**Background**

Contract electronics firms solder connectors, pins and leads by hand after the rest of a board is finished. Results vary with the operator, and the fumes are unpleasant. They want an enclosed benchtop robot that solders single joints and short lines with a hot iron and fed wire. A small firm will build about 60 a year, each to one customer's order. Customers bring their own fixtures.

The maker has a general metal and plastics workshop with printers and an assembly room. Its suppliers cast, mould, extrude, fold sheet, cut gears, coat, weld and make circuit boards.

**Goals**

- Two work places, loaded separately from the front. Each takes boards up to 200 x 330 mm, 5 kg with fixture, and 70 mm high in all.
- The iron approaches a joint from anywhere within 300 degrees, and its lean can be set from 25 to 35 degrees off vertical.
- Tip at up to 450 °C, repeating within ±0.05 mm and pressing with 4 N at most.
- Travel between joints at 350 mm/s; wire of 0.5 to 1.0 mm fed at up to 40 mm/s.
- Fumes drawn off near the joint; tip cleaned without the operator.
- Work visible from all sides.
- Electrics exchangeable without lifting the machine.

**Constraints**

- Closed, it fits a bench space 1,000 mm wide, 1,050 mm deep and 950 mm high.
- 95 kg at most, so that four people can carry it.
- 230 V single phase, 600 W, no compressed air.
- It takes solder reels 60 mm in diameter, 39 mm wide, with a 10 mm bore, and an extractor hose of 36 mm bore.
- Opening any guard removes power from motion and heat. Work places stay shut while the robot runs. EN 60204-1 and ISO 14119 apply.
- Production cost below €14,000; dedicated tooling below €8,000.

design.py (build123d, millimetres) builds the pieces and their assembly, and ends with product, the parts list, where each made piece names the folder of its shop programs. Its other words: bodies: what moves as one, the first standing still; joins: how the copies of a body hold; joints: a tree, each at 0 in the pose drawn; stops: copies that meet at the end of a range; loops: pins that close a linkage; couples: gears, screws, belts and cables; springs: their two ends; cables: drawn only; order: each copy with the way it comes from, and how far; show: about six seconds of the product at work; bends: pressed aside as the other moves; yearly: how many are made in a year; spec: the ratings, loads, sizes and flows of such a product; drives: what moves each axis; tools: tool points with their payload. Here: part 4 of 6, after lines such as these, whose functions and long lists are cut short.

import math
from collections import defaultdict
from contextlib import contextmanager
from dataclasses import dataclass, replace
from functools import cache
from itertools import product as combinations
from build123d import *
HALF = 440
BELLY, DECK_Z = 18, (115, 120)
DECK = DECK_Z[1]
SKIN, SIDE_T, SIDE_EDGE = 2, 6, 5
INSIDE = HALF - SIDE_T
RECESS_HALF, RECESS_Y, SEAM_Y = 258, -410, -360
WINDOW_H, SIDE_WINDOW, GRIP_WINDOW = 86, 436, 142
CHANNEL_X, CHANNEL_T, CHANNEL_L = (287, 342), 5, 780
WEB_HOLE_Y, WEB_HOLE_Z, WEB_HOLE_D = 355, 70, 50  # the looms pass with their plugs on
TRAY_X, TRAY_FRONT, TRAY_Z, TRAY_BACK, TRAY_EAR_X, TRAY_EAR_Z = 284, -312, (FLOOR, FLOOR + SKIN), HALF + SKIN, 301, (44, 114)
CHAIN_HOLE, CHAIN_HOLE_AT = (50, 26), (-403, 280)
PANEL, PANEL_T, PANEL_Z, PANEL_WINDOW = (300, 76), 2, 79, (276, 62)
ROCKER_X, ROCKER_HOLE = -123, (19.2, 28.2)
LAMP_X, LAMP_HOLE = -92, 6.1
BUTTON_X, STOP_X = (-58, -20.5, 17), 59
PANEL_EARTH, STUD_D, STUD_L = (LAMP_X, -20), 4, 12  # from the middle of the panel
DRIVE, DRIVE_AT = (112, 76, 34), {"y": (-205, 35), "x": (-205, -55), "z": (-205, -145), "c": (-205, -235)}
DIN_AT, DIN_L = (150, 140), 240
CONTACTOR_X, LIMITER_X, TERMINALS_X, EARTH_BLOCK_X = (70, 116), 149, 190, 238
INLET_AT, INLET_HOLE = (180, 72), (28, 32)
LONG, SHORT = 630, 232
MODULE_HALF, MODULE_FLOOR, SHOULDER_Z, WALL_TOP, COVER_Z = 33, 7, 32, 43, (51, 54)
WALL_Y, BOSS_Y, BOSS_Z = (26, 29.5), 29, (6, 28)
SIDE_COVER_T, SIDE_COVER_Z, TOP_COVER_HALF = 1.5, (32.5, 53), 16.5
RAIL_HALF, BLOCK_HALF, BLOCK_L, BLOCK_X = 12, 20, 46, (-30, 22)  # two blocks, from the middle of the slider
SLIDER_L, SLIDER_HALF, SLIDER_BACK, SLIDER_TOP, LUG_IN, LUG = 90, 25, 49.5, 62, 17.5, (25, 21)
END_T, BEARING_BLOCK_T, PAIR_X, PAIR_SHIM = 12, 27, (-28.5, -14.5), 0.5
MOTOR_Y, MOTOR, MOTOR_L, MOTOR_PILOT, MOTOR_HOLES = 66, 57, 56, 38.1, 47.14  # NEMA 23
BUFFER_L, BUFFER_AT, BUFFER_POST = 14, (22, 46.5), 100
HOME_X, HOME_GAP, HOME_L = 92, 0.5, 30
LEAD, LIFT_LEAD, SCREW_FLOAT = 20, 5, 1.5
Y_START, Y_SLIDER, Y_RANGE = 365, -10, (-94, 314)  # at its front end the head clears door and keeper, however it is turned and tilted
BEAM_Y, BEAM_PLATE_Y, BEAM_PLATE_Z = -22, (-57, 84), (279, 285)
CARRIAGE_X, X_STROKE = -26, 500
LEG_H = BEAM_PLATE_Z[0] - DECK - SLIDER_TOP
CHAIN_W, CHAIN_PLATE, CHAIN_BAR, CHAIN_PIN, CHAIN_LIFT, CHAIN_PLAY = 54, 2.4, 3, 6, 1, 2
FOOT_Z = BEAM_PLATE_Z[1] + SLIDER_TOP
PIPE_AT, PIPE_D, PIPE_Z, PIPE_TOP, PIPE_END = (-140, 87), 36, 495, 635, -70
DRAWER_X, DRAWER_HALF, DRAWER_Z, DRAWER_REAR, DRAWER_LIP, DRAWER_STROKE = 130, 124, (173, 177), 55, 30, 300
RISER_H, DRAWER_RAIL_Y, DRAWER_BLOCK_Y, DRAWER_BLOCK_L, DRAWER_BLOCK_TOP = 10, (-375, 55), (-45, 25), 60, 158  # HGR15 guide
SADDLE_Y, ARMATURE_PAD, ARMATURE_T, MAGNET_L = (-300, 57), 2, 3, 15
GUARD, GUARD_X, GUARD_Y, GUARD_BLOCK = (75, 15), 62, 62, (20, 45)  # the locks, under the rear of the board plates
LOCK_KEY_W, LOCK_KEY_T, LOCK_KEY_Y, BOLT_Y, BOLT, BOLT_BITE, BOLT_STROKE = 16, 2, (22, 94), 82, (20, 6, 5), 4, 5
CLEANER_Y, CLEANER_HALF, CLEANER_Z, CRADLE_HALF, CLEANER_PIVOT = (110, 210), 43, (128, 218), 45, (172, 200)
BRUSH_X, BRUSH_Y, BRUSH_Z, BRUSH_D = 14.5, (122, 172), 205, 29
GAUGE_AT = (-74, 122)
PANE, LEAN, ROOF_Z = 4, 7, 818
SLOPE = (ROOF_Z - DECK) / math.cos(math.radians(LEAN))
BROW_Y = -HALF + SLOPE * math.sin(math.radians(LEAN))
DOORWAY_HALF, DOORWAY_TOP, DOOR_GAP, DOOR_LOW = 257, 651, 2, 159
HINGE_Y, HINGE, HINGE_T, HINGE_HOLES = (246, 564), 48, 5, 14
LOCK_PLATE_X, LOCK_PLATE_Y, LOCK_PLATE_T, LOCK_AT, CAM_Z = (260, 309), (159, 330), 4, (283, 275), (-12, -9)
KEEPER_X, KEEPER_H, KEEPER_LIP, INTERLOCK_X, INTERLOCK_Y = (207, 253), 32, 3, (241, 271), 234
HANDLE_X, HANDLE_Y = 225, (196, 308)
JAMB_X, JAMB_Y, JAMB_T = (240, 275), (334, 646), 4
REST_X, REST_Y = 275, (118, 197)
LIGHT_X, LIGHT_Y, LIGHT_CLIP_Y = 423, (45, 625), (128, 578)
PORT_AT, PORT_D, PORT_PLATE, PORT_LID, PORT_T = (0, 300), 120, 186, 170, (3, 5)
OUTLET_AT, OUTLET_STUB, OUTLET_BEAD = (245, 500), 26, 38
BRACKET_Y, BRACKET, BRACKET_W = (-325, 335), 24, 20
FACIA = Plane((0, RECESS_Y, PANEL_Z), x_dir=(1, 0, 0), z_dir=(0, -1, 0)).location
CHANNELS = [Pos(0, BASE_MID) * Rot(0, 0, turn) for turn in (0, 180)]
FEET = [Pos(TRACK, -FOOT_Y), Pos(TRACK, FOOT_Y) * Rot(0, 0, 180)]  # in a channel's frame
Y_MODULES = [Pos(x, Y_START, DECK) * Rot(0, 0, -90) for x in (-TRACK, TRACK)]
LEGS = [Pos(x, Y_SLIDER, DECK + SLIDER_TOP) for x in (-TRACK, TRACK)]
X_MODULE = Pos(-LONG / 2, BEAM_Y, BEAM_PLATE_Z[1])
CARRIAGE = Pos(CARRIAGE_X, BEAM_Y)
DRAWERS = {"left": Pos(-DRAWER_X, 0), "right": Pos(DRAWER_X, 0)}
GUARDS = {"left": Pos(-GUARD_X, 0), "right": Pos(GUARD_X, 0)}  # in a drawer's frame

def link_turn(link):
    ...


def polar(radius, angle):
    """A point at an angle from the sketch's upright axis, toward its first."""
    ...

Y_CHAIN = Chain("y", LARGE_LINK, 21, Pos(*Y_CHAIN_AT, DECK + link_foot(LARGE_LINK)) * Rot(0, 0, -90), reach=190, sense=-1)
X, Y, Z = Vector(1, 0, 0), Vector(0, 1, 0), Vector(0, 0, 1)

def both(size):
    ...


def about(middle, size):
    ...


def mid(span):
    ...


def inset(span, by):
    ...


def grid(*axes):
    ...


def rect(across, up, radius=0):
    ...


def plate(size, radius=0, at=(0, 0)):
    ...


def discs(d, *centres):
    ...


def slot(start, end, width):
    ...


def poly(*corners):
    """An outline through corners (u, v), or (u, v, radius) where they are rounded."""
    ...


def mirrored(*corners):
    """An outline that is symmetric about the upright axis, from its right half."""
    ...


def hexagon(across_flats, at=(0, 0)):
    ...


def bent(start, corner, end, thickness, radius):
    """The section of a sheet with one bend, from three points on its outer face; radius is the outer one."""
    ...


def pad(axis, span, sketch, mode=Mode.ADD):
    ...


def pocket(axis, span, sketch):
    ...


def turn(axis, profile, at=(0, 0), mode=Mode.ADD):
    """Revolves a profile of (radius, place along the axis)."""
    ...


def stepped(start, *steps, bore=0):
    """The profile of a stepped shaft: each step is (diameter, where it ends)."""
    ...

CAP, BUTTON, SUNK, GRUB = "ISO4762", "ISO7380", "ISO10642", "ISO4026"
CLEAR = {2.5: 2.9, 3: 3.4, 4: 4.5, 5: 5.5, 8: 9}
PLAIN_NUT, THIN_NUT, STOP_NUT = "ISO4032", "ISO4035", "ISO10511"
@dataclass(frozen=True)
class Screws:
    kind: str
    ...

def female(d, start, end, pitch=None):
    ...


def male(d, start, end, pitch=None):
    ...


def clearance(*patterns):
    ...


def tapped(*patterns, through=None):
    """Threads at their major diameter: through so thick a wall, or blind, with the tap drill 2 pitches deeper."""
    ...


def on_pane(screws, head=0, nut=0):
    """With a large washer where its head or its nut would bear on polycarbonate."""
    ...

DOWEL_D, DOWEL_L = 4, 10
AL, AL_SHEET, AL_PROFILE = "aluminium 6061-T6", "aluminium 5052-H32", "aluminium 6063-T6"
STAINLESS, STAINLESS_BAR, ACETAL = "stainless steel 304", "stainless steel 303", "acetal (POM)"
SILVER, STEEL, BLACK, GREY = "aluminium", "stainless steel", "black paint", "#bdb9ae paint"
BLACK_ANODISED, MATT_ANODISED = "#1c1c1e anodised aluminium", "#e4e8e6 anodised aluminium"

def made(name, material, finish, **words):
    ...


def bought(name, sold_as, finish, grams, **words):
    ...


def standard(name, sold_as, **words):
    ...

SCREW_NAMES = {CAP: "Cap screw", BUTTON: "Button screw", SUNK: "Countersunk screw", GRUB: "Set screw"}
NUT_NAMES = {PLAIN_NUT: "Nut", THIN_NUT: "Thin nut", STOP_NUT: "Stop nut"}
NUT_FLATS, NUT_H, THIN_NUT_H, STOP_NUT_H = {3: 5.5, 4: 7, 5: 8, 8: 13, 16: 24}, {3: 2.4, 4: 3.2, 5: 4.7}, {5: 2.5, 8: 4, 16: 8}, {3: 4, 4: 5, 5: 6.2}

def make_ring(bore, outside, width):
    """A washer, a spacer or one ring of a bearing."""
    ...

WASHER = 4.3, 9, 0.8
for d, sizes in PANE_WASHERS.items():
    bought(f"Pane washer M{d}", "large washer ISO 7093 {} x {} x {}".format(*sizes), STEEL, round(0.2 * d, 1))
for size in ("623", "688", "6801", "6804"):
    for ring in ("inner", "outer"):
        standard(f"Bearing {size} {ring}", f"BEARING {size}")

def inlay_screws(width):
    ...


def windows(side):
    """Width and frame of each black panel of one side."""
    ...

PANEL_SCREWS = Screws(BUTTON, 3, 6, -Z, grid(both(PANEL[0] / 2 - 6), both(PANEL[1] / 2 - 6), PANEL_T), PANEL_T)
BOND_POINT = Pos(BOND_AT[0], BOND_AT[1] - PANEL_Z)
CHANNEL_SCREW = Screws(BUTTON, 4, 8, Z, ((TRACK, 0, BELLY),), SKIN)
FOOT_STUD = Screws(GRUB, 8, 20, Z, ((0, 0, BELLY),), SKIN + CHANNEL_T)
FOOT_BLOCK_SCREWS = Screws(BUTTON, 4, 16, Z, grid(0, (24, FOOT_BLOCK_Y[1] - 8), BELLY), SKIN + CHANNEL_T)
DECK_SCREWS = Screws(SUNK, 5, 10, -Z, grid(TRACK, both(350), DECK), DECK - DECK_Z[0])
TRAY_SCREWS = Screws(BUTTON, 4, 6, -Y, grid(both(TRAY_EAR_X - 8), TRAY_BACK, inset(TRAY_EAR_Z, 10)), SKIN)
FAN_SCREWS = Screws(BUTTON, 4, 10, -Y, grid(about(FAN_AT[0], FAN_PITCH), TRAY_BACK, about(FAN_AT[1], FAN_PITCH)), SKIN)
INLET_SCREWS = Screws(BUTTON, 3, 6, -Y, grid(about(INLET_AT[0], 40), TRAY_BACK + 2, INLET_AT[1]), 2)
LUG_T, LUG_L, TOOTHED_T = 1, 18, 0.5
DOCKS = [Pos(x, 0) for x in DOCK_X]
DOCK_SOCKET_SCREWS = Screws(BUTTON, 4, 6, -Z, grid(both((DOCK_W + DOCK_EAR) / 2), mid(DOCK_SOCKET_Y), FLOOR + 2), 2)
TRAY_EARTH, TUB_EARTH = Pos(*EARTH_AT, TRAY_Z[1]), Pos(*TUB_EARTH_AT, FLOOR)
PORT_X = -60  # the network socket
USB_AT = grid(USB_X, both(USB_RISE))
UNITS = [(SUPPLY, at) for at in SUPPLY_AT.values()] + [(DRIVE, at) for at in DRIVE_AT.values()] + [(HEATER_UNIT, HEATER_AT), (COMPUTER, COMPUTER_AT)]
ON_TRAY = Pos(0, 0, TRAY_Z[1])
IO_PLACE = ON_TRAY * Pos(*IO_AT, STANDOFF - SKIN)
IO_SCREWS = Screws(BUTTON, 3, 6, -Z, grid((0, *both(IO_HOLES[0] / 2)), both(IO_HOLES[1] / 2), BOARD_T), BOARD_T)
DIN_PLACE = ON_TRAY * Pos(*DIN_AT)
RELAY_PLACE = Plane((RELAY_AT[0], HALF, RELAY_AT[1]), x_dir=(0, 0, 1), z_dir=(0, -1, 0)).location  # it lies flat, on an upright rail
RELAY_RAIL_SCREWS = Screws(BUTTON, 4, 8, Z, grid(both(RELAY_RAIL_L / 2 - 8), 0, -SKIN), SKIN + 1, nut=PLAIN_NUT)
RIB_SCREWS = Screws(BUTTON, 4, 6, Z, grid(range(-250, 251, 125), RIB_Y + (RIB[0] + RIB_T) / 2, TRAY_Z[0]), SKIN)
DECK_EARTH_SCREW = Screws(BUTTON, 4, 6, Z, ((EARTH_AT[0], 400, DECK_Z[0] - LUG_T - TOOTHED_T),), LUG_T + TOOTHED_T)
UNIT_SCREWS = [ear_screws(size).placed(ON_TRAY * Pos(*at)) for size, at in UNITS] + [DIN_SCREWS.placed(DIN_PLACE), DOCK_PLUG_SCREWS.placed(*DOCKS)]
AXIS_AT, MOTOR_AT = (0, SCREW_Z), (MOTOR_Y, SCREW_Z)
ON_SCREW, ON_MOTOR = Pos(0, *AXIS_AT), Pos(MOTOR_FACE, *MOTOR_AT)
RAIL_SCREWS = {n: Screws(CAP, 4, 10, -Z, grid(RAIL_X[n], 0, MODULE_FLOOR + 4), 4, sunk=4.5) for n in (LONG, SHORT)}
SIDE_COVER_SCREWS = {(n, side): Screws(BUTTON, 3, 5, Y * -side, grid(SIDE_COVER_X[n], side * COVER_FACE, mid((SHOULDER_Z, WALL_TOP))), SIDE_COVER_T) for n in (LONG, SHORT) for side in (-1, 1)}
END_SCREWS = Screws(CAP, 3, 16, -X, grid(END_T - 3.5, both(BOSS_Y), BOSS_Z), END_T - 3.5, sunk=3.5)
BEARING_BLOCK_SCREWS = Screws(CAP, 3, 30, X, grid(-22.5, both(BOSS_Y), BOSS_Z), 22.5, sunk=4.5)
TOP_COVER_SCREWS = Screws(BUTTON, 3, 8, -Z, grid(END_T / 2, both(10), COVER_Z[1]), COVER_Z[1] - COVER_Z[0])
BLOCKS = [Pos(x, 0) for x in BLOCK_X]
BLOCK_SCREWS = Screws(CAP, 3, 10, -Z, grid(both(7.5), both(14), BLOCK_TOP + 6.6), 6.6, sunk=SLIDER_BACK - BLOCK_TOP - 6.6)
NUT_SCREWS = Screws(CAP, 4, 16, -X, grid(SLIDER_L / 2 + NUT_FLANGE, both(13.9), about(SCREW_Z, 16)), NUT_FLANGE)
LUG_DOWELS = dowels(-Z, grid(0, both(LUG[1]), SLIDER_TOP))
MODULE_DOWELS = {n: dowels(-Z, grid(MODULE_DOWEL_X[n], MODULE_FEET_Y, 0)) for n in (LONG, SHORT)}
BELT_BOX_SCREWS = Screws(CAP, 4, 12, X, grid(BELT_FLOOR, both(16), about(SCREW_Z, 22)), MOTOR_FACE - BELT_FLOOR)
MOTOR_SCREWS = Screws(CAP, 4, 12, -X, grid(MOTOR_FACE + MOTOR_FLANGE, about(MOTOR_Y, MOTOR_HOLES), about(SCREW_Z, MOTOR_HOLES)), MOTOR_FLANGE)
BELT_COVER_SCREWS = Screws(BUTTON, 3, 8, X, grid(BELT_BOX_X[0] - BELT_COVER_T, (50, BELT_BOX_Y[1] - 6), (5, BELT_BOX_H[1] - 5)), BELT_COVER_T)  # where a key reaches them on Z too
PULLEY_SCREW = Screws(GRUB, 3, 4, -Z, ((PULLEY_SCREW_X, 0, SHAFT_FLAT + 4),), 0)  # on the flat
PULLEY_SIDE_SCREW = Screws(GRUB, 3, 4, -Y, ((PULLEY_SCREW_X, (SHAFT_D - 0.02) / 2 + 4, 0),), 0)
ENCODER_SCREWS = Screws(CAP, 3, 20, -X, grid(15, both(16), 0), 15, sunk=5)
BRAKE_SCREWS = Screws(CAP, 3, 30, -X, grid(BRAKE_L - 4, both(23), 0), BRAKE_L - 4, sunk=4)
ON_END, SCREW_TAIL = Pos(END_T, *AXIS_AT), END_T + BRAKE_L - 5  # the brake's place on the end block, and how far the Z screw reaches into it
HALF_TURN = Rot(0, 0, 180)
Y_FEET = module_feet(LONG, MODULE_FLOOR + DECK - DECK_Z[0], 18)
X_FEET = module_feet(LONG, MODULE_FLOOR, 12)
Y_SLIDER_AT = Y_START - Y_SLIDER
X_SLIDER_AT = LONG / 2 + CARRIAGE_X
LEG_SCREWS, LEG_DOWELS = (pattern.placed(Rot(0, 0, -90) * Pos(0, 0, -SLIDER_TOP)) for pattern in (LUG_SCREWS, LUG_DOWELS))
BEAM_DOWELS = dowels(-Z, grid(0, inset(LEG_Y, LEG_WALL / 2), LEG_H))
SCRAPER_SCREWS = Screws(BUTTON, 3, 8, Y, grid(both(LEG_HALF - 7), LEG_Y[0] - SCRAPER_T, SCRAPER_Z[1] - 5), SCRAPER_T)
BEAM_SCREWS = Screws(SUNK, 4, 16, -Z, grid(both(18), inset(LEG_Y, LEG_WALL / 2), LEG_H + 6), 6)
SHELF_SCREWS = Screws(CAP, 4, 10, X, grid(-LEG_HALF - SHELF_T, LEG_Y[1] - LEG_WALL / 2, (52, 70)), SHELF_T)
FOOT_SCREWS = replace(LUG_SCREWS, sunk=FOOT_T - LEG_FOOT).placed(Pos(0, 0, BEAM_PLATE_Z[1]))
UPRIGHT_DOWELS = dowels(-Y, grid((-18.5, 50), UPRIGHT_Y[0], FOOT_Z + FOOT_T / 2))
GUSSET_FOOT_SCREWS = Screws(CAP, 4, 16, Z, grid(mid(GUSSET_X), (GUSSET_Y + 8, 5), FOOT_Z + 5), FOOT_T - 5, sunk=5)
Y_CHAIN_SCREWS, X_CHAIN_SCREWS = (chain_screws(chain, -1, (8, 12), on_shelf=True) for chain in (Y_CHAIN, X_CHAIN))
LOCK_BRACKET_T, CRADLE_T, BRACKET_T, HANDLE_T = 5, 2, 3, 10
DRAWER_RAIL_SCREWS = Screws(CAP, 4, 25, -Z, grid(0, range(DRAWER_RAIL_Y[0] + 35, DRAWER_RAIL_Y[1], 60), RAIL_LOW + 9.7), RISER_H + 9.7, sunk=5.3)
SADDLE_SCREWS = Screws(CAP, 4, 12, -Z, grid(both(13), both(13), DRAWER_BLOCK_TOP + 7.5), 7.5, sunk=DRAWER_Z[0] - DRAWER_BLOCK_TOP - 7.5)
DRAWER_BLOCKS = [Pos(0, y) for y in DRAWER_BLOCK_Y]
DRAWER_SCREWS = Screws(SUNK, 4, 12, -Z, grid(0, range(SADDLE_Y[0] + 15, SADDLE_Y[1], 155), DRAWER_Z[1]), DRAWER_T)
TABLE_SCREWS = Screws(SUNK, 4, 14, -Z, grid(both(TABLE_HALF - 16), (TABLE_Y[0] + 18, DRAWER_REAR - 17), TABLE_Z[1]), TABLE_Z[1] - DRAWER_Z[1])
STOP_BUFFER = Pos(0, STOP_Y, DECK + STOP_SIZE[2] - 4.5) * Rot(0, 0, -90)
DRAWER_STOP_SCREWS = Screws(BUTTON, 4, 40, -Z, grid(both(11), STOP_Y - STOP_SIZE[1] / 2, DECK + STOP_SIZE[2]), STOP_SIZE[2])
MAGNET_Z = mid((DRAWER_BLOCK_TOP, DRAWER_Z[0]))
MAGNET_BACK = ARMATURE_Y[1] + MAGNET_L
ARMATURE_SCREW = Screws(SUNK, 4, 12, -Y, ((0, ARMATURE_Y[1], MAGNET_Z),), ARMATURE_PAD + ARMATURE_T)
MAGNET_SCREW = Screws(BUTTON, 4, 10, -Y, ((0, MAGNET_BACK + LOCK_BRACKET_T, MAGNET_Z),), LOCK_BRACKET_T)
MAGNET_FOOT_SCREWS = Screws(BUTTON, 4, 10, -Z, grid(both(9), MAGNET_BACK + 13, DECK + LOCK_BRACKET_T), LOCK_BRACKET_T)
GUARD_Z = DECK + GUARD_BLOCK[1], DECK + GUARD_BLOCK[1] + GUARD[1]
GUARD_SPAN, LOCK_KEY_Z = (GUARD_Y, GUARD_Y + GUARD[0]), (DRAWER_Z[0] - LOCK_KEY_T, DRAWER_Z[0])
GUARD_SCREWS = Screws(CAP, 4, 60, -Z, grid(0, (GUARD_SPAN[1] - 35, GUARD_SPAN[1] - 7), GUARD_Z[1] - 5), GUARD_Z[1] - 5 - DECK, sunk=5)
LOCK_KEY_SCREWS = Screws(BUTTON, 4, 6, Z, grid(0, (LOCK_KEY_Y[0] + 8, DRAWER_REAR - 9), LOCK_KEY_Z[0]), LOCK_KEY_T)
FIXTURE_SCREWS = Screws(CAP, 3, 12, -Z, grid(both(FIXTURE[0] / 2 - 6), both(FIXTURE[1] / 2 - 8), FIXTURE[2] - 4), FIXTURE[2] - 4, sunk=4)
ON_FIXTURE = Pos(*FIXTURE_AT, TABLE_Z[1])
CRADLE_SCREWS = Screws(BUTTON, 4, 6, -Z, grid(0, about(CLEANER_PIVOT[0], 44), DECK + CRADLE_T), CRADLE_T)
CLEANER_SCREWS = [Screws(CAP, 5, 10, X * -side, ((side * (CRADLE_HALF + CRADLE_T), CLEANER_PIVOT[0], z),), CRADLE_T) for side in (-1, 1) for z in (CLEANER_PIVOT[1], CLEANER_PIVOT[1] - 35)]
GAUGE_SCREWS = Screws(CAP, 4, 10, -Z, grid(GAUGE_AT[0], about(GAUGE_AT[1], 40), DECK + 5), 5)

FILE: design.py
@bought("Armature pad", "rubber washer 4.3 x 14 x 2", "black rubber", 0.4, material="rubber")
def make_armature_pad():
    """It lets the armature lie flat on the magnet, and takes the knock of closing."""
    return make_ring(4.3, 14, ARMATURE_PAD)


@bought("Drawer magnet", "pot magnet 20, 25 N", "zinc steel", 25, threads=MAGNET_SCREW.threads(7))
def make_drawer_magnet():
    """It draws the drawer to the same place each time."""
    with BuildPart() as part:
        pad("y", (MAGNET_BACK - MAGNET_L, MAGNET_BACK), discs(20, (0, MAGNET_Z)))
        tapped(MAGNET_SCREW, through=7)
    return part.part


GUARD_LOCK = "guard-locking safety switch 75 x 75 x 15, 500 N, spring-locked, with release solenoid 24 V 2.5 W and two safety channels"
BOLT_X = LOCK_KEY_W / 2 - BOLT_BITE, LOCK_KEY_W / 2 - BOLT_BITE + BOLT[0]


def bolt_section(play=0):
    return plate([size + play for size in BOLT[1:]], at=(BOLT_Y, mid(LOCK_KEY_Z)))


@bought("Drawer lock", GUARD_LOCK, "black plastic", 180)
def make_drawer_lock():
    """Its safety contacts are closed only while the key is in and the bolt is through the key's notch."""
    with BuildPart() as part:
        pad("z", GUARD_Z, rect(both(GUARD[0] / 2), GUARD_SPAN, 3))
        pocket("y", (GUARD_Y, LOCK_KEY_Y[1] + 2), rect(both(LOCK_KEY_W / 2 + 0.5), inset(LOCK_KEY_Z, -0.5)))
        pocket("y", (GUARD_Y, GUARD_Y + 2), rect(both(LOCK_KEY_W / 2 + 1.5), inset(LOCK_KEY_Z, -1.5)))
        pocket("x", (BOLT_X[0], BOLT_X[1] + BOLT_STROKE), bolt_section(0.1))
        clearance(GUARD_SCREWS)
    return part.part


@bought("Lock bolt", GUARD_LOCK, STEEL, 5)
def make_lock_bolt():
    with BuildPart() as part:
        pad("x", BOLT_X, bolt_section())
    return part.part


@bought("Lock key", "flat key of the guard-locking switch", STEEL, 16, material="stainless steel")
def make_lock_key():
    front, tip = LOCK_KEY_Y
    with BuildPart() as part:
        pad("z", LOCK_KEY_Z, mirrored((LOCK_KEY_W / 2, front, 2), (LOCK_KEY_W / 2, tip - 3), (LOCK_KEY_W / 2 - 3, tip)))
        pocket("z", LOCK_KEY_Z, rect((BOLT_X[0] - 0.5, LOCK_KEY_W), about(BOLT_Y, BOLT[1] + 1)))
        clearance(LOCK_KEY_SCREWS)
    return part.part


@made("Lock block", AL, SILVER)
def make_lock_block():
    with BuildPart() as part:
        pad("y", GUARD_SPAN, rect(both(GUARD_BLOCK[0] / 2), (DECK, GUARD_Z[0])))
        clearance(GUARD_SCREWS)
    return part.part


def lock_bracket_section():
    """Stock angle, 55 x 30."""
    return Pos(MAGNET_BACK, DECK) * (rect((0, 30), (0, 55)) - rect((LOCK_BRACKET_T, 30), (LOCK_BRACKET_T, 55)))


@made("Lock bracket", AL, SILVER)
def make_lock_bracket():
    with BuildPart() as part:
        pad("x", both(16), lock_bracket_section())
        clearance(MAGNET_SCREW, MAGNET_FOOT_SCREWS)
    return part.part


@made("Cradle", STAINLESS, STEEL)
def make_cradle():
    t, top, out = CRADLE_T, CLEANER_PIVOT[1] + 12, CRADLE_HALF + CRADLE_T
    with BuildPart() as part:
        pad("y", about(CLEANER_PIVOT[0], 60), mirrored((out, DECK, 2 * t), (out, top), (CRADLE_HALF, top), (CRADLE_HALF, DECK + t, t)))
        pad("x", both(out), Pos(CLEANER_PIVOT[0], 0) * mirrored((30, DECK), (30, DECK + 14), (10, top, 6)), Mode.INTERSECT)
        clearance(CRADLE_SCREWS, *CLEANER_SCREWS)
    return part.part


CLEANER = "tip cleaner with motor 24 V 10 W, gearbox and two brushes"


@bought("Cleaner", CLEANER, "#3c444c plastic", 520, threads=[t for s in CLEANER_SCREWS for t in s.threads(10)])
def make_cleaner():
    (front, rear), (low, high) = CLEANER_Y, CLEANER_Z
    with BuildPart() as part:
        pad("x", both(CLEANER_HALF), poly((front, low, 4), (rear, low, 4), (rear, high, 10), (front + 6, high, 5), (front, high - 40, 20)))
        fillet(part.faces().filter_by(Axis.X).edges(), 3)
        pad("x", both(CRADLE_HALF), slot(CLEANER_PIVOT, (CLEANER_PIVOT[0], CLEANER_PIVOT[1] - 35), 14))
        pocket("z", (low + 20, high), rect(both(BRUSH_X + BRUSH_D / 2 + 2), inset(BRUSH_Y, -1), 3))
        pocket("y", (front, BRUSH_Y[0]), rect(both(BRUSH_X + BRUSH_D / 2 - 4), (BRUSH_Z, high + 4), 3))  # the iron leans out between its cheeks
        pocket("y", (front, front + 1), rect(both(CLEANER_HALF - 6), (low + 22, low + 24)))  # the seam of its waste tray
        for x in both(BRUSH_X):
            turn("y", stepped(BRUSH_Y[1], (6.05, BRUSH_Y[1] + 14), (10.2, BRUSH_Y[1] + 18)), (x, BRUSH_Z), Mode.SUBTRACT)
        tapped(*CLEANER_SCREWS, through=10)
    return part.part


@bought("Clamp lever", "adjustable clamping lever 40 with stud M5 x 10", "black plastic", 20, threads=[male(5, (0, 0, 0), X * -10)])
def make_clamp_lever():
    with BuildPart() as part:
        turn("x", stepped(-10, (5, 0), (10, 4), (13, 24)))
        pad("y", both(3.5), poly((14, 0), (23, 0), (33, -38, 2), (27, -40, 2)))
    return part.part


BRUSH_CORE, BRISTLE_T = 18, 0.3


@bought("Brush", CLEANER, "brass", 21)
def make_brush():
    with BuildPart() as part:
        turn("y", stepped(BRUSH_Y[0], (BRUSH_CORE, BRUSH_Y[1]), (6, BRUSH_Y[1] + 14.05), (10, BRUSH_Y[1] + 17.95)))
    return part.part


@bought("Bristles", CLEANER, "brass", 4, material="brass", flexible=True)
def make_bristles():
    with BuildPart() as part:
        pad("y", BRUSH_Y, discs(BRUSH_CORE + 2 * BRISTLE_T) + [Rot(0, 0, 15 * k) * plate((BRUSH_D - 0.5, BRISTLE_T)) for k in range(12)] - discs(BRUSH_CORE))
    return part.part


GAUGE_TOP = 198


@bought("Tip gauge", "crossed fork light barrier for tip position, 24 V", "light grey plastic", 60)
def make_tip_gauge():
    x, y = GAUGE_AT
    with BuildPart() as part:
        pad("z", (DECK, DECK + GAUGE_SCREWS.grip), plate((20, 52), 3, GAUGE_AT))
        pad("z", (DECK, GAUGE_TOP - 18), discs(12, GAUGE_AT))
        pad("z", (GAUGE_TOP - 18, GAUGE_TOP), plate((24, 24), 4, GAUGE_AT))
        pocket("z", (GAUGE_TOP - 12, GAUGE_TOP), plate((30, 10), at=GAUGE_AT) + plate((10, 30), at=GAUGE_AT))
        clearance(GAUGE_SCREWS)
    return part.part


# ======================================================================================================================
# Hood and door
# ======================================================================================================================

INNER = HALF - PANE
BRACKETS = [Pos(side * INNER, y, DECK) * Rot(0, 0, 90 + 90 * side) for side in (-1, 1) for y in BRACKET_Y]
BRACKET_FOOT_SCREW = Screws(BUTTON, 4, 8, -Z, ((BRACKET - 7, 0, BRACKET_T),), BRACKET_T)
BRACKET_WALL_SCREW = on_pane(Screws(BUTTON, 4, 10, X, ((-PANE, 0, BRACKET - 7),), PANE), head=1)
HINGE_X = -DOORWAY_HALF + DOOR_GAP / 2
HINGE_PLACES = [Pos(HINGE_X, y) for y in HINGE_Y]
LEAF_SCREWS = {side: on_pane(Screws(SUNK, 5, 20, -Z, grid(side * HINGE_HOLES, both(HINGE_HOLES), HINGE_T), HINGE_T + PANE, nut=STOP_NUT), nut=1) for side in (-1, 1)}
LOCK_PLATE_SCREWS = on_pane(Screws(BUTTON, 4, 16, -Z, grid(LOCK_PLATE_X[1] - 7, inset(LOCK_PLATE_Y, 7), LOCK_PLATE_T), LOCK_PLATE_T + PANE, nut=STOP_NUT), nut=1)
KEEPER_SCREWS = on_pane(Screws(BUTTON, 4, 12, -Z, grid(KEEPER_X[0] + 6, about(LOCK_AT[1], 20), 0), PANE), head=1)
INTERLOCK_T = 13
INTERLOCK_SCREWS = Screws(BUTTON, 4, 20, Z, grid(0, both(11), 1 - PANE - INTERLOCK_T), PANE + INTERLOCK_T - 1, sunk=1)
ACTUATOR_SCREWS = on_pane(Screws(BUTTON, 4, 12, -Z, grid(0, both(11), 0), PANE), head=1)
ACTUATOR_PLACE, INTERLOCK_PLACE = (Pos(x, INTERLOCK_Y) for x in INTERLOCK_X)
HANDLE_SCREWS = on_pane(Screws(BUTTON, 4, 12, Z, grid(HANDLE_X, HANDLE_Y, -PANE), PANE), head=1)
INSERT = 4, 5, 8  # thread, outside and length
JAMB_SCREWS = on_pane(Screws(BUTTON, 4, 10, -Z, grid(JAMB_X[1] - 8, inset(JAMB_Y, 30), 0), PANE), head=1)
REST_SCREW = on_pane(Screws(BUTTON, 4, 16, -Z, ((0, REST_Y[0] + 12, 0),), 2 * PANE, nut=STOP_NUT), head=1, nut=1)
RESTS = [Pos(REST_X, 0), Pos(-REST_X, 0, -3 * PANE) * Rot(0, 180, 0)]
LIGHT_SCREWS = Screws(BUTTON, 4, 10, -Z, grid(0, LIGHT_CLIP_Y, 1.5), PANE + 1.5)
LIGHTS = [Pos(x, 0) for x in both(LIGHT_X)]
ON_ROOF = Pos(*PORT_AT, ROOF_Z + PANE)
PORT_SCREWS = on_pane(Screws(BUTTON, 4, 16, -Z, grid(both(PORT_PLATE / 2 - 10), both(PORT_PLATE / 2 - 10), PORT_T[0]), PORT_T[0] + PANE, nut=STOP_NUT), nut=1)
PORT_LID_SCREWS = Screws(SUNK, 3, 8, -Z, tuple((*polar(PORT_LID / 2 - 10, 120 * k), sum(PORT_T)) for k in range(3)), PORT_T[1])
OUTLET_SCREWS = on_pane(Screws(BUTTON, 4, 16, -Y, grid(about(OUTLET_AT[0], 56), HALF, OUTLET_AT[1]), PANE + 3, nut=STOP_NUT), head=1)


def side_pane(side):
    with BuildPart() as part:
        pad("x", (side * INNER, side * HALF), poly((-HALF, DECK), (HALF, DECK), (HALF, ROOF_Z), (BROW_Y, ROOF_Z)))
        clearance(*[BRACKET_WALL_SCREW.placed(b) for b in BRACKETS if b.position.X * side > 0])
    return part.part


@made("Left pane", "PC", "clear")
def make_left_pane():
    return side_pane(-1)


@made("Right pane", "PC", "clear")
def make_right_pane():
    return side_pane(1)


@made("Rear pane", "PC", "clear")
def make_rear_pane():
    with BuildPart() as part:
        pad("y", (INNER, HALF), rect(both(INNER), (DECK, ROOF_Z)) - discs(OUTLET_BEAD + 0.5, OUTLET_AT))
        clearance(OUTLET_SCREWS)
    return part.part


@made("Roof", "PC", "clear")
def make_roof():
    with BuildPart() as part:
        pad("z", (ROOF_Z, ROOF_Z + PANE), rect(both(HALF), (BROW_Y, HALF)) - discs(PORT_D, PORT_AT))
        clearance(PORT_SCREWS.placed(ON_ROOF))
        pocket("z", (ROOF_Z, ROOF_Z + PANE), discs(CLEAR[4], *[(s.X, s.Y) for s in PORT_LID_SCREWS.placed(ON_ROOF).seats]))  # room for the tips of the lid's screws
    return part.part


@made("Front pane", "PC", "clear")
def make_front_pane():
    low = 0.5
    with BuildPart() as part:
        pad("z", (-PANE, 0), mirrored((DOORWAY_HALF, DOORWAY_TOP, 4), (DOORWAY_HALF, low), (INNER, low), (INNER, SLOPE)))
        pocket("z", (-PANE, 0), discs(19.5, LOCK_AT))
        clearance(LEAF_SCREWS[-1].placed(*HINGE_PLACES), LOCK_PLATE_SCREWS, INTERLOCK_SCREWS.placed(INTERLOCK_PLACE), JAMB_SCREWS, REST_SCREW.placed(*[Pos(x, 0) for x in both(REST_X)]), LIGHT_SCREWS.placed(*LIGHTS))
    return part.part


@made("Door", "PC", "clear")
def make_door():
    with BuildPart() as part:
        pad("z", (-PANE, 0), rect(both(DOORWAY_HALF - DOOR_GAP), (DOOR_LOW, DOORWAY_TOP - DOOR_GAP), 3))
        clearance(LEAF_SCREWS[1].placed(*HINGE_PLACES), KEEPER_SCREWS, ACTUATOR_SCREWS.placed(ACTUATOR_PLACE), HANDLE_SCREWS)
    return part.part


@made("Hood bracket", STAINLESS, STEEL)
def make_hood_bracket():
    """It is tapped, so that the hood comes off from outside."""
    with BuildPart() as part:
        pad("y", both(BRACKET_W / 2), bent((0, BRACKET), (0, 0), (BRACKET, 0), BRACKET_T, 2 * BRACKET_T))
        clearance(BRACKET_FOOT_SCREW)
        tapped(BRACKET_WALL_SCREW, through=BRACKET_T)
    return part.part


KNUCKLE = HINGE / 6


def hinge_leaf(side):
    """The fixed leaf, on the left, has the two outer knuckles and the pin."""
    pin, barrel_at = 4, (0, HINGE_T)
    knuckles = [(-HINGE / 2, -KNUCKLE - 0.1), (KNUCKLE + 0.1, HINGE / 2)] if side < 0 else [both(KNUCKLE)]
    with BuildPart() as part:
        pad("z", (0, HINGE_T), rect((side * (HINGE_T + 0.2), side * HINGE / 2), both(HINGE / 2), 2))
        for span in knuckles:
            pad("y", inset(span, 0), discs(2 * HINGE_T - 0.2, barrel_at) + rect((0, side * (HINGE_T + 3)), (0.1, HINGE_T)))
        pad("y", both(HINGE / 2), discs(pin + 0.05 * (side > 0), barrel_at), Mode.ADD if side < 0 else Mode.SUBTRACT)
        clearance(LEAF_SCREWS[side])
    return part.part


@bought("Fixed leaf", "hinge 48 x 48, aluminium", SILVER, 18)
def make_fixed_leaf():
    return hinge_leaf(-1)


@bought("Door leaf", "hinge 48 x 48, aluminium", SILVER, 14)
def make_door_leaf():
    return hinge_leaf(1)


@made("Lock plate", STAINLESS, STEEL)
def make_lock_plate():
    with BuildPart() as part:
        pad("z", (0, LOCK_PLATE_T), poly((LOCK_PLATE_X[0], LOCK_PLATE_Y[0], 1), (LOCK_PLATE_X[1], LOCK_PLATE_Y[0], 6), (LOCK_PLATE_X[1], LOCK_PLATE_Y[1], 6), (LOCK_PLATE_X[0], LOCK_PLATE_Y[1], 1)))
        pocket("z", (0, LOCK_PLATE_T), discs(19.3, LOCK_AT) & plate((16.3, 20), at=LOCK_AT))  # the double-D hole of a 19 mm cam lock
        clearance(LOCK_PLATE_SCREWS)
        tapped(INTERLOCK_SCREWS.placed(INTERLOCK_PLACE), through=LOCK_PLATE_T)
    return part.part


CAM_LOCK, CAM_L, CAM_HALF, CAM_SQUARE = "quarter-turn cam lock M19x1 with friction spring", 40, 10, 6
CAM_SCREW = Screws(BUTTON, 4, 8, Z, ((0, 0, CAM_Z[0] - 0.8),), 0.8)


@bought("Lock body", CAM_LOCK, "chrome", 35, threads=[male(19, Z * 0, Z * (CAM_Z[1] + 0.5), 1)])
def make_lock_body():
    with BuildPart() as part:
        pad("z", (CAM_Z[1] + 0.1, LOCK_PLATE_T), discs(19) & plate((16, 20)))
        turn("z", [(0, LOCK_PLATE_T), (14, LOCK_PLATE_T), (14, LOCK_PLATE_T + 2), (11, LOCK_PLATE_T + 5), (0, LOCK_PLATE_T + 5)])
        turn("z", stepped(CAM_Z[1], (10.05, LOCK_PLATE_T), (15.1, LOCK_PLATE_T + 5)), mode=Mode.SUBTRACT)
    return part.part


@bought("Lock plug", CAM_LOCK, "blackened steel", 15, threads=CAM_SCREW.threads(9))
def make_lock_plug():
    with BuildPart() as part:
        turn("z", stepped(CAM_Z[1], (10, LOCK_PLATE_T + 0.05), (15, LOCK_PLATE_T + 1), (7, LOCK_PLATE_T + 4)))
        pad("z", (LOCK_PLATE_T + 1, LOCK_PLATE_T + 4), plate((13, 2.5)))  # for a double-bit key
        pad("z", CAM_Z, plate((CAM_SQUARE, CAM_SQUARE)))
        tapped(CAM_SCREW, through=9)
    return part.part


@made("Lock cam", STAINLESS, STEEL)
def make_lock_cam():
    with BuildPart() as part:
        pad("z", CAM_Z, rect((-CAM_L, CAM_HALF), both(CAM_HALF), 4) - plate((CAM_SQUARE + 0.2, CAM_SQUARE + 0.2)))
    return part.part


@bought("Lock ring", "panel nut M19x1", STEEL, 5, threads=[female(19, (0, 0, 0), Z * 3, 1)])
def make_lock_ring():
    with BuildPart() as part:
        pad("z", (0, 3), hexagon(23) - discs(19))
    return part.part


@made("Keeper", AL, SILVER)
def make_keeper():
    """The cam turns in ahead of its lip, with room for the tolerance of both panes. It is flat, so that the head passes it."""
    left, right = KEEPER_X
    web, lip = LOCK_AT[0] - CAM_L - 3, CAM_Z[0] - 0.6
    with BuildPart() as part:
        pad("y", about(LOCK_AT[1], KEEPER_H), poly((left, -PANE), (web, -PANE), (web, lip, 3.5), (right, lip), (right, lip - KEEPER_LIP, 1), (left, lip - KEEPER_LIP, 3)))
        tapped(KEEPER_SCREWS, through=KEEPER_LIP - lip - PANE)
    return part.part


def interlock_case():
    pad("z", (-PANE - INTERLOCK_T, -PANE), plate((26, 40), 2))


@bought("Interlock", "coded door interlock switch, two channels, 24 V", "#f2c818 plastic", 25)
def make_interlock():
    with BuildPart() as part:
        interlock_case()
        clearance(INTERLOCK_SCREWS)
    return part.part


@bought("Interlock actuator", "coded actuator of the door interlock", "#f2c818 plastic", 18, threads=ACTUATOR_SCREWS.threads(10))
def make_interlock_actuator():
    with BuildPart() as part:
        interlock_case()
        tapped(ACTUATOR_SCREWS, through=10)
    return part.part


@made("Handle", "acrylic", "clear")
def make_handle():
    low, high = HANDLE_Y
    with BuildPart() as part:
        pad("x", about(HANDLE_X, HANDLE_T), poly((low - 6, 0), (low + 6, 0), (low + 6, 24, 8), (high - 6, 24, 8), (high - 6, 0), (high + 6, 0), (high + 6, 35, 18), (low - 6, 35, 18)))
        pocket("z", (0, INSERT[2] + 2), discs(INSERT[1], *grid(HANDLE_X, HANDLE_Y)))
    return part.part


standard("Insert", f"INSERT M{INSERT[0]}x{INSERT[2]}")


def make_insert():
    thread, outside, length = INSERT
    with BuildPart() as part:
        turn("z", stepped(-length, (outside, 0), bore=thread))
    return part.part


@made("Jamb", AL_SHEET, MATT_ANODISED)
def make_jamb():
    with BuildPart() as part:
        pad("z", (-PANE - JAMB_T, -PANE), rect(JAMB_X, JAMB_Y, 2))
        tapped(JAMB_SCREWS, through=JAMB_T)
    return part.part


@made("Door rest", "PC", "clear")
def make_door_rest():
    """Its tab reaches behind the door's lower corner; the slot sets its height."""
    low, high = REST_Y
    tab = DOORWAY_HALF - REST_X - 10
    with BuildPart() as part:
        pad("z", (-2 * PANE, -PANE), poly((-11, low, 4), (11, low, 4), (11, high, 4), (tab, high, 3), (tab, DOOR_LOW + 4, 3), (-11, DOOR_LOW + 4, 4)))
        pocket("z", (-2 * PANE, -PANE), slot((0, REST_SCREW.seats[0].Y), (0, high - 14), 4.5))
    return part.part


@bought("Light", "LED light bar 580, 24 V 8 W", "#e6dfe2 plastic", 120, threads=LIGHT_SCREWS.threads(6))
def make_light():
    with BuildPart() as part:
        pad("y", LIGHT_Y, mirrored((9, -PANE), (9, -PANE - 11, 5)))
        tapped(LIGHT_SCREWS, through=6)
    return part.part


@made("Light clip", STAINLESS, "#77736a steel")
def make_light_clip():
    with BuildPart() as part:
        pad("z", (0, LIGHT_SCREWS.seats[0][2]), plate((18, 15), 1) - discs(CLEAR[4]))
    return part.part


@made("Port plate", STAINLESS, STEEL)
def make_port_plate():
    with BuildPart() as part:
        pad("z", (0, PORT_T[0]), plate((PORT_PLATE, PORT_PLATE), 6) - discs(PORT_D))
        clearance(PORT_SCREWS)
        tapped(PORT_LID_SCREWS, through=PORT_T[0])
    return part.part


@made("Port lid", ACETAL, "#4a4644 plastic")
def make_port_lid():
    """It shuts the roof's port while no duct is fitted."""
    with BuildPart() as part:
        pad("z", (PORT_T[0], sum(PORT_T)), discs(PORT_LID))
        clearance(PORT_LID_SCREWS)
    return part.part


@bought("Fume outlet", "hose wall flange with two spigots 36", "black plastic", 40)
def make_fume_outlet():
    """The extractor's hose is clipped on behind the bead"""
    inner, outer, r = INNER - OUTLET_STUB, HALF + OUTLET_STUB, PIPE_D / 2
    with BuildPart() as part:
        pad("y", (INNER - 3, INNER), slot((OUTLET_AT[0] - 12, OUTLET_AT[1]), (OUTLET_AT[0] + 12, OUTLET_AT[1]), 46))
        turn("y", [(0, inner), (r, inner), (r, outer - 5), (OUTLET_BEAD / 2, outer - 4), (r - 0.5, outer), (0, outer)], OUTLET_AT)
        pocket("y", (inner, outer), discs(PIPE_D - 3, OUTLET_AT))
        clearance(OUTLET_SCREWS)
    return part.part


# ======================================================================================================================
# Assembly, step by step. Each step records where its copies lie, which body carries them and the way they come from.
# Screws that join metal to metal on what moves go in with medium threadlocker. None goes near polycarbonate or acrylic, which it cracks:
# there the screws go in dry, with large washers and 0.6 N m.
# ======================================================================================================================

PLACES, BODIES, JOINS, ORDER = defaultdict(list), defaultdict(list), [], []
JOINTS, LOOPS, COUPLES, DRIVES, STOPS = [], [], [], [], []
OPEN_STEPS = [ORDER]
HERE = Location()


def toward(at, way):
    return Plane(at, z_dir=way).location


@dataclass(frozen=True)
class Station:
    body: str
    frame: Location = HERE

    def on(self, body=None, place=HERE):
        return Station(body or self.body, self.frame * place)

    def point(self, at=(0, 0, 0)):
        return [round(v, 3) for v in (self.frame * Pos(at)).position]

    def way(self, way):
        return [round(v, 6) for v in (self.frame * Pos(way)).position - self.frame.position]

    def path(self, *corners):
        return [(self.body, Vector(self.point(at))) for at in corners]

    def passing(self, at, way):
        return self.body, Vector(self.point(at)), Vector(self.way(Vector(way)))

    def copy(self, name, place=HERE):
        PLACES[name].append(self.frame * place)
        BODIES[self.body].append(f"{name}-{len(PLACES[name])}")
        return BODIES[self.body][-1]

    def step(self, copies, way, travel=60, **words):
        """way: where the copies come from, a list of moves from their place outward, or None for the first of a group."""
        if isinstance(way, list):
            words["path"] = [self.way(move) for move in way]
        elif way is not None:
            words.update({"from": self.way(way), "travel": travel})
        OPEN_STEPS[-1].append({"put": list(copies), **words})
        return copies

    def put(self, name, way=None, *places, **words):
        copies = self.step([self.copy(name, place) for place in places or [HERE]], way, **words)
        return copies if len(copies) > 1 else copies[0]

    def unit(self, way, fixed, moving, body, place=HERE, **words):
        """The fixed and the moving part of a bought unit."""
        return self.step([self.copy(fixed, place), self.on(body).copy(moving, place)], way, **words)

    def bearing(self, size, way, place, inner=None, outer=None):
        return self.step([self.on(outer).copy(f"Bearing {size} outer", place), self.on(inner).copy(f"Bearing {size} inner", place)], way)

    def screw(self, *patterns, travel=None, **words):
        for s in patterns:
            name = standard(f"{SCREW_NAMES[s.kind]} M{s.d}x{s.length}", f"{s.kind} M{s.d}x{s.length}", finish=STEEL)
            if s.washers[0]:
                self.put(f"Pane washer M{s.d}", -s.way, *s.places(s.washers[0]), travel=8)
            copies = self.put(name, -s.way, *s.places(), travel=travel or s.length + s.sunk + 4, **words)
            if s.washers[1]:
                self.put(f"Pane washer M{s.d}", s.way, *s.places(s.grip), travel=14)
            if s.nut:
                self.nut(s.nut, s.d, s.way, *[toward(Vector(at) + s.way * s.grip, s.way) for at in s.seats])
        return copies

    def dowel(self, piece, pattern):
        join("press", piece, *self.step([self.copy("Dowel", place) for place in pattern.places(DOWEL_L / 2)], -pattern.way, travel=DOWEL_L))

    def nut(self, kind, d, way, *places, travel=14):
        name = standard(f"{NUT_NAMES[kind]} M{d}", f"{kind} M{d}", finish=STEEL)
        return self.put(name, way, *places, travel=travel)

    def clinch(self, sheet, *patterns):
        for s in patterns:
            name = standard(f"Clinch nut M{s.d}", f"CLINCH M{s.d}")
            join("press", sheet, *self.put(name, s.way, *[toward(Vector(at) + s.way * (s.grip + SKIN), s.way) for at in s.seats], travel=8))

    def earth(self, sheet):
        """A stud of its own, pressed into a sheet whose face is z = 0. The toothed washer bites that face, under the one ring terminal."""
        join("press", sheet, self.put("Earth stud", -Z, Pos(0, 0, -SKIN), travel=20))
        self.put("Toothed washer", Z, travel=16)
        self.put("Earth lug", Z, Pos(0, 0, TOOTHED_T), travel=16)
        self.put("Washer M4", Z, Pos(0, 0, TOOTHED_T + LUG_T), travel=16)
        self.nut(PLAIN_NUT, STUD_D, Z, Pos(0, 0, TOOTHED_T + LUG_T + WASHER[2]))

    def switch(self, name, wall):
        """Its face is z = 0, and it is locked against the outside of a wall."""
        self.put(name, Z, travel=HOME_L + 5)
        self.put("Switch nut", Z, Pos(0, 0, wall), travel=HOME_L)

    def screw_rail(self, screws, along, blocks, covered, shift):
        """The blocks are pushed aside for the screws that they cover."""
        for hidden in (False, True):
            if seats := tuple(s for s in screws.seats if (covered[0] < Vector(s).dot(along) < covered[1]) == hidden):
                self.screw(replace(screws, seats=seats), **({"aside": {b: self.way(along * shift) for b in blocks}} if hidden else {}))

    @contextmanager
    def group(self, name, way, **words):
        OPEN_STEPS.append([])
        yield
        steps = OPEN_STEPS.pop()
        OPEN_STEPS[-1].append({"group": name, "steps": steps})
        self.step([f"@{name}"], way, **words)

    def joint(self, name, kind, moves, axis, at=(0, 0, 0), **words):
        JOINTS.append({"name": name, "type": kind, "on": self.body, "moves": moves, "at": self.point(at), "axis": self.way(axis), **words})


def join(how, piece, *others):
    JOINS.extend([piece, other, how] for other in others)


frame = Station("frame")

# The tub is TIG welded, ground flush and powder coated
pan = frame.put("Pan")
frame.clinch(pan, TRAY_SCREWS, DOCK_SOCKET_SCREWS.placed(*DOCKS))
side_frames = [frame.put("Left side frame", -X), frame.put("Right side frame", X)]
with frame.group("front skin", -Y):
    front_skin = frame.put("Front skin")
    frame.clinch(front_skin, PANEL_SCREWS.placed(FACIA))
join("weld", pan, front_skin, *side_frames)
for side, outer in zip((-1, 1), side_frames):
    wall = frame.put("Cheek wall", Z, Pos(side * (RECESS_HALF + SKIN / 2), 0), travel=110)
    join("weld", frame.put("Cheek", -Y, Pos(side * (INSIDE + RECESS_HALF + SKIN) / 2, 0), travel=100), outer, wall, pan)
    join("weld", wall, front_skin)
for side in (-1, 1):
    for width, place in windows(side):
        window = frame.on(place=place)
        panel = window.put("Side panel" if width == SIDE_WINDOW else "Grip panel", Z)
        window.screw(inlay_screws(width))
        if width == GRIP_WINDOW:
            join("snap", window.put("Grip", Z), panel)
frame.on(place=TUB_EARTH).earth(pan)
frame.put("Dock socket", Z, *DOCKS)
frame.screw(DOCK_SOCKET_SCREWS.placed(*DOCKS))
for n, place in enumerate(CHANNELS):
    channel = frame.on(place=place)
    with channel.group(f"channel {n + 1}", Z, travel=120):
        web = channel.put("Channel")
        join("snap", web, channel.put("Web grommet", -X, toward((CHANNEL_X[0], both(WEB_HOLE_Y)[n], WEB_HOLE_Z), X), travel=20))  # in the hole at the front
    channel.screw(CHANNEL_SCREW)
    channel.put("Foot block", X, *FEET, travel=50)
    channel.screw(FOOT_BLOCK_SCREWS.placed(*FEET))
    for k, seat_place in enumerate(FEET):
        foot = channel.on(place=seat_place)
        with foot.group(f"foot {2 * n + k + 1}", -Z, travel=30):
            foot.put("Foot")
            foot.nut(THIN_NUT, FOOT_STUD.d, Z, Pos(0, 0, BELLY - THIN_NUT_H[FOOT_STUD.d]), travel=30)

facia = frame.on(place=FACIA)
control_panel = facia.put("Control panel", Z)
facia.screw(PANEL_SCREWS)
facia.on(place=Pos(*PANEL_EARTH) * Rot(180, 0, 0)).earth(control_panel)
facia.put("Bonding point", Z, BOND_POINT)
facia.put("Toothed washer", -Z, BOND_POINT * toward(Z * -SKIN, -Z), travel=14)
facia.nut(PLAIN_NUT, 4, -Z, BOND_POINT * toward(Z * -(SKIN + TOOTHED_T), -Z))
controls = facia.on(place=Pos(0, 0, PANEL_T))
join("snap", controls.put("Rocker switch", Z, Pos(ROCKER_X, 0)), control_panel)
controls.put("Lamp", Z, Pos(LAMP_X, 0))
facia.put("Lamp nut", -Z, Pos(LAMP_X, 0, -2), travel=20)
controls.put("Button", Z, *[Pos(x, 0) for x in BUTTON_X])
controls.put("Stop collar", Z, Pos(STOP_X, 0))
controls.put("Stop button", Z, Pos(STOP_X, 0, 1.5))
controls.put("Panel socket", Z, *[Pos(*at) for at in USB_AT])
facia.put("Panel nut", -Z, *[Pos(*at, -3) for at in (*grid((*BUTTON_X, STOP_X), 0), *USB_AT)], travel=45)

with frame.group("deck", Z):
    deck = frame.put("Deck")
    join("snap", frame.put("Grommet", Z, Pos(*CHAIN_HOLE_AT)), deck)
    under_deck = frame.on(place=Pos(DECK_EARTH_SCREW.seats[0]) * Pos(0, 0, LUG_T + TOOTHED_T) * Rot(180, 0, 0))
    under_deck.put("Toothed washer", Z)
    under_deck.put("Earth lug", Z, Pos(0, 0, TOOTHED_T))
    frame.screw(DECK_EARTH_SCREW)
frame.screw(DECK_SCREWS.placed(*CHANNELS))

with frame.group("tray", Y, travel=TRAY_BACK - TRAY_FRONT + 20):
    tray = frame.put("Tray")
    frame.clinch(tray, *UNIT_SCREWS, INLET_SCREWS)
    join("press", tray, *frame.put("Standoff", -Z, *[Pos(s.X, s.Y, TRAY_Z[0]) for s in IO_SCREWS.placed(IO_PLACE).seats]))
    frame.put("Tray rib", Z)
    frame.screw(RIB_SCREWS)
    frame.put("Mains inlet", Y, travel=70)
    frame.screw(INLET_SCREWS)
    frame.put("Fan", -Y)
    frame.screw(FAN_SCREWS)
    frame.put("Panel socket", Y, toward((PORT_X, TRAY_BACK, INLET_AT[1]), Y))
    frame.put("Panel nut", -Y, toward((PORT_X, HALF, INLET_AT[1]), -Y), travel=40)
    frame.on(place=IO_PLACE).put("IO board", Z)
    frame.screw(IO_SCREWS.placed(IO_PLACE))
    for name, (_, at) in zip(["Drive supply", "Control supply", *["Stepper drive"] * len(DRIVE_AT), "Heater controller", "Computer"], UNITS):
        frame.put(name, Z, ON_TRAY * Pos(*at))
    rail = frame.put("DIN rail", Z, DIN_PLACE)
    frame.put("Dock plug", Z, *DOCKS)
    frame.screw(*UNIT_SCREWS)
    for name, x in (*[("Contactor", x) for x in CONTACTOR_X], ("Inrush limiter", LIMITER_X), ("Terminals", TERMINALS_X), ("Earth block", EARTH_BLOCK_X)):
        join("snap", frame.put(name, Z, ON_TRAY * Pos(x, DIN_AT[1])), rail)
    relay = frame.on(place=RELAY_PLACE)
    rail = relay.put("Relay rail", Z)
    relay.screw(RELAY_RAIL_SCREWS)
    join("snap", relay.put("Safety relay", Z), rail)
    frame.on(place=TRAY_EARTH).earth(tray)
frame.screw(TRAY_SCREWS)

def fit_module(at, axis, moving, length, slider_at, feet, base=None, lead=None, post=0):
    """Builds one linear module, dowelled to its base. The one that only guides has no dowels: the bridge is run along it before its feet are tightened.
    A post brings the far buffer nearer."""
    short = length == SHORT
    size, lift = ("Short", "Lift ") if short else ("Long", "")
    slider, far, near = at.on(moving, Pos(slider_at, 0)), at.on(place=Pos(length, 0)), at.on(place=HALF_TURN)
    screw, rotor_body = f"{axis} screw", f"{axis} rotor"
    along = lambda x: ON_SCREW * toward(X * x, X)
    if base:
        at.dowel(base, MODULE_DOWELS[length])
    at.put(f"{size} body", Z)
    at.screw(feet)
    _, *blocks = at.step([at.copy(f"{size} rail"), *[slider.copy("Guide block", place) for place in BLOCKS]], Z)
    at.screw_rail(RAIL_SCREWS[length], X, blocks, [slider_at + x + reach for x, reach in zip(BLOCK_X, both(BLOCK_L / 2 + 4))], -105)
    slider_copy = slider.put("Slider", Z)
    slider.screw(BLOCK_SCREWS.placed(*BLOCKS))
    slider.dowel(slider_copy, LUG_DOWELS)
    if lead:
        at.put("Bearing block", -X)
        at.screw(BEARING_BLOCK_SCREWS)
    else:
        near.put("End block", X)
        near.screw(END_SCREWS)
    near.put("Buffer", -X, Pos(0, *BUFFER_AT), travel=12)
    if lead:
        spindle, nut = at.step([at.on(screw).copy(f"{size} ball screw", ON_SCREW), slider.copy("Lift ball nut" if short else "Ball nut")], X, travel=length + 70)
        slider.screw(NUT_SCREWS)
        for x in (mid(PAIR_X), PAIR_X[0]):
            at.bearing("708", -X, along(x), inner=screw)
        at.on(screw).put("Lock nut", -X, ON_SCREW)
    with far.group(f"{axis} end", X, travel=post + (60 if short else 30)):
        end_block = far.put("Lift end block" if short else "End block")
        if post:
            far.put("Buffer post", -X, Pos(0, *BUFFER_AT), travel=12)
        far.put("Buffer", -X, Pos(-post, *BUFFER_AT), travel=12)
        if lead:
            join("press", at.bearing("688", -X, along(length), inner=screw)[0], end_block)
    far.screw(END_SCREWS)
    for side in (-1, 1):
        at.put(f"{size} side cover", Y * side, Pos(0, (side - 1) * (WALL_Y[1] + SIDE_COVER_T / 2)), travel=20)
        at.screw(SIDE_COVER_SCREWS[length, side])
    at.put(f"{size} top cover", Z)
    at.screw(TOP_COVER_SCREWS.placed(Pos(length, 0), HALF_TURN))
    if lead:
        at.put("Bearing shim", -X, along(PAIR_X[0] - PAIR_SHIM))
        at.put("Belt housing", -X)
        at.screw(BELT_BOX_SCREWS)
        motor = at.on(place=ON_MOTOR)
        with at.group(f"{axis} motor", X):
            stator_copy, rotor_copy = motor.unit(None, "Motor stator", "Motor rotor", rotor_body)
            back = motor.on(place=Pos(MOTOR_L, 0))
            back.put("Encoder", X)
            back.screw(ENCODER_SCREWS)
        at.screw(MOTOR_SCREWS)
        pulleys = []
        for body, centre, pulley_name in ((rotor_body, MOTOR_AT, "Motor pulley"), (screw, AXIS_AT, "Pulley")):
            shaft = at.on(body, Pos(0, *centre))
            with shaft.group(f"{body} pulley", -X):
                pulleys.append(shaft.put(pulley_name))
                shaft.screw(PULLEY_SIDE_SCREW)
                if body == screw:  # the belt goes on with this pulley, while the motor is loose
                    belt = at.put("Belt", in_place="wound")
            shaft.screw(PULLEY_SCREW, travel=45)
            at.joint(body, "hinge", body, X, (PAIR_X[0], *centre))
        at.put("Belt cover", -X)
        at.screw(BELT_COVER_SCREWS)
        if short:
            brake = far.on(place=ON_END)
            brake.put("Brake", X)
            brake.screw(BRAKE_SCREWS)
        at.on(place=toward((HOME_X, SLIDER_HALF + HOME_GAP, BOSS_Z[1]), Y)).switch("Home switch", MODULE_HALF - SLIDER_HALF - HOME_GAP)
        COUPLES.append({"follows": screw, "drive": axis, "ratio": -360 / lead * sum(at.way(X)), "between": [spindle, nut], "unit": True})
        COUPLES.append({"follows": rotor_body, "drive": screw, "between": pulleys, "belt": belt})
        MOTORS[axis] = [stator_copy, rotor_copy]


MOTORS = {}
fit_module(frame.on(place=Y_MODULES[0]), "y", "bridge", LONG, Y_SLIDER_AT, Y_FEET, deck, LEAD, BUFFER_POST)
fit_module(frame.on(place=Y_MODULES[1]), "guide", "bridge", LONG, Y_SLIDER_AT, Y_FEET, post=BUFFER_POST)
frame.joint("y", "slide", "bridge", Y, LEGS[0].position, range=Y_RANGE)

frame.put("Tip gauge", Z)
frame.screw(GAUGE_SCREWS)
for name, place in DRAWERS.items():
    fixed, drawer = frame.on(place=place), Station(f"{name} drawer", place)
    fixed.put("Riser", Z, travel=30)
    _, *blocks = fixed.step([fixed.copy("Drawer rail"), *[drawer.copy("Drawer block", at) for at in DRAWER_BLOCKS]], Z)
    fixed.screw_rail(DRAWER_RAIL_SCREWS, Y, blocks, (DRAWER_BLOCK_Y[0] - 35, DRAWER_RAIL_Y[1]), -110)
    with fixed.group(f"{name} stop", Z):
        fixed.put("Drawer stop")
        stop = fixed.put("Buffer", Y, STOP_BUFFER, travel=12)
    fixed.screw(DRAWER_STOP_SCREWS)
    with drawer.group(f"{name} drawer", Z):
        drawer.put("Saddle")
        drawer.put("Armature pad", Y, toward((0, SADDLE_Y[1], MAGNET_Z), Y))
        armature = drawer.put("Armature", Y)
        drawer.screw(ARMATURE_SCREW)
    drawer.screw(SADDLE_SCREWS.placed(*DRAWER_BLOCKS))
    with fixed.group(f"{name} magnet", Y):
        fixed.put("Lock bracket")
        magnet = fixed.put("Drawer magnet", -Y)
        fixed.screw(MAGNET_SCREW)
    fixed.screw(MAGNET_FOOT_SCREWS)
    guard, key, bolt = fixed.on(place=GUARDS[name]), drawer.on(place=GUARDS[name]), f"{name} bolt"
    guard.put("Lock block", Z)
    MOTORS[bolt] = guard.unit(Z, "Drawer lock", "Lock bolt", bolt)
    guard.screw(GUARD_SCREWS)
    with drawer.group(f"{name} key", [Y * -40, Z * 60], aside={MOTORS[bolt][1]: guard.way(X * BOLT_STROKE)}):
        drawer.put("Drawer")
        key.put("Lock key", -Z)
        key.screw(LOCK_KEY_SCREWS)
    drawer.screw(DRAWER_SCREWS)
    drawer.put("Spacer", Z, *[Pos(x, y, DRAWER_Z[1]) for x, y, _ in TABLE_SCREWS.seats], travel=20)
    drawer.put("Board plate", Z)
    drawer.screw(TABLE_SCREWS)
    guard.joint(bolt, "slide", bolt, X, (BOLT_X[0], BOLT_Y, mid(LOCK_KEY_Z)), range=(0, BOLT_STROKE))
    fixed.joint(drawer.body, "slide", drawer.body, -Y, Z * DRAWER_BLOCK_TOP, range=(0, DRAWER_STROKE), after={bolt: BOLT_STROKE}, holds_by="hand")
    STOPS += [{"joint": drawer.body, "at": 0, "between": [armature, magnet]}, {"joint": drawer.body, "at": DRAWER_STROKE, "between": [blocks[0], stop]}]
work = Station("left drawer", DRAWERS["left"] * ON_FIXTURE)
fixture = work.put("Fixture", Z, travel=30)
work.screw(FIXTURE_SCREWS)
join("rests", work.put("Workpiece", Z, travel=20), fixture)


def link_bodies(chain):
    return [f"{chain.axis} link {k + 1}" for k in range(chain.links)]


def fit_chain(chain, fixed, moving, pieces, screws):
    """Its links are snapped together between the two end links."""
    first, *places, last = chain.places()
    for body, piece, place, pattern in zip((fixed, moving), pieces[::2], (first, last), screws):
        Station(body).put(piece, -pattern.way, place, travel=30)
        Station(body).screw(pattern, travel=30)
    bodies = link_bodies(chain)
    for parent, body, place, bend in zip([fixed, *bodies], bodies, places, chain.bends()):
        Station(body, place).put(pieces[1], in_place="opened")  # its side plates spring over the pins of the link before
        Station(parent, place).joint(body, "hinge", body, -Y, range=(-CHAIN_PLAY - bend, link_turn(chain.link) + CHAIN_PLAY - bend), limp=parent != fixed)
    LOOPS.append({"between": [bodies[-1], moving], "at": Station(moving, last).point(), "axis": Station(moving, last).way(Y)})


LARGE_LINKS, SMALL_LINKS = ("Fixed end link", "Chain link", "Moving end link"), ("Small end link", "Small chain link", "Small end link")

bridge = Station("bridge")
for place in LEGS:
    leg = bridge.on(place=place)
    leg.dowel(leg.put("Leg", Z), BEAM_DOWELS)
    leg.screw(LEG_SCREWS, travel=LEG_H + 20)
    leg.put("Scraper", -Y)
    leg.screw(SCRAPER_SCREWS)
bridge.on(place=LEGS[0]).put("Chain shelf", -X)
bridge.screw(SHELF_SCREWS.placed(LEGS[0]))
beam = bridge.put("Beam plate", Z)
bridge.screw(BEAM_SCREWS.placed(*LEGS))
fit_module(bridge.on(place=X_MODULE), "x", "carriage", LONG, X_SLIDER_AT, X_FEET, beam, LEAD)
fit_chain(Y_CHAIN, "frame", "bridge", LARGE_LINKS, Y_CHAIN_SCREWS)
bridge.joint("x", "slide", "carriage", X, (CARRIAGE_X, BEAM_Y, FOOT_Z), range=about(-CARRIAGE_X, X_STROKE))

carriage = Station("carriage", CARRIAGE)
with carriage.group("foot", Z):
    carriage.dowel(carriage.put("Carriage foot"), UPRIGHT_DOWELS)
    carriage.put("Gusset", Z)
    carriage.screw(GUSSET_FOOT_SCREWS)
carriage.screw(FOOT_SCREWS)
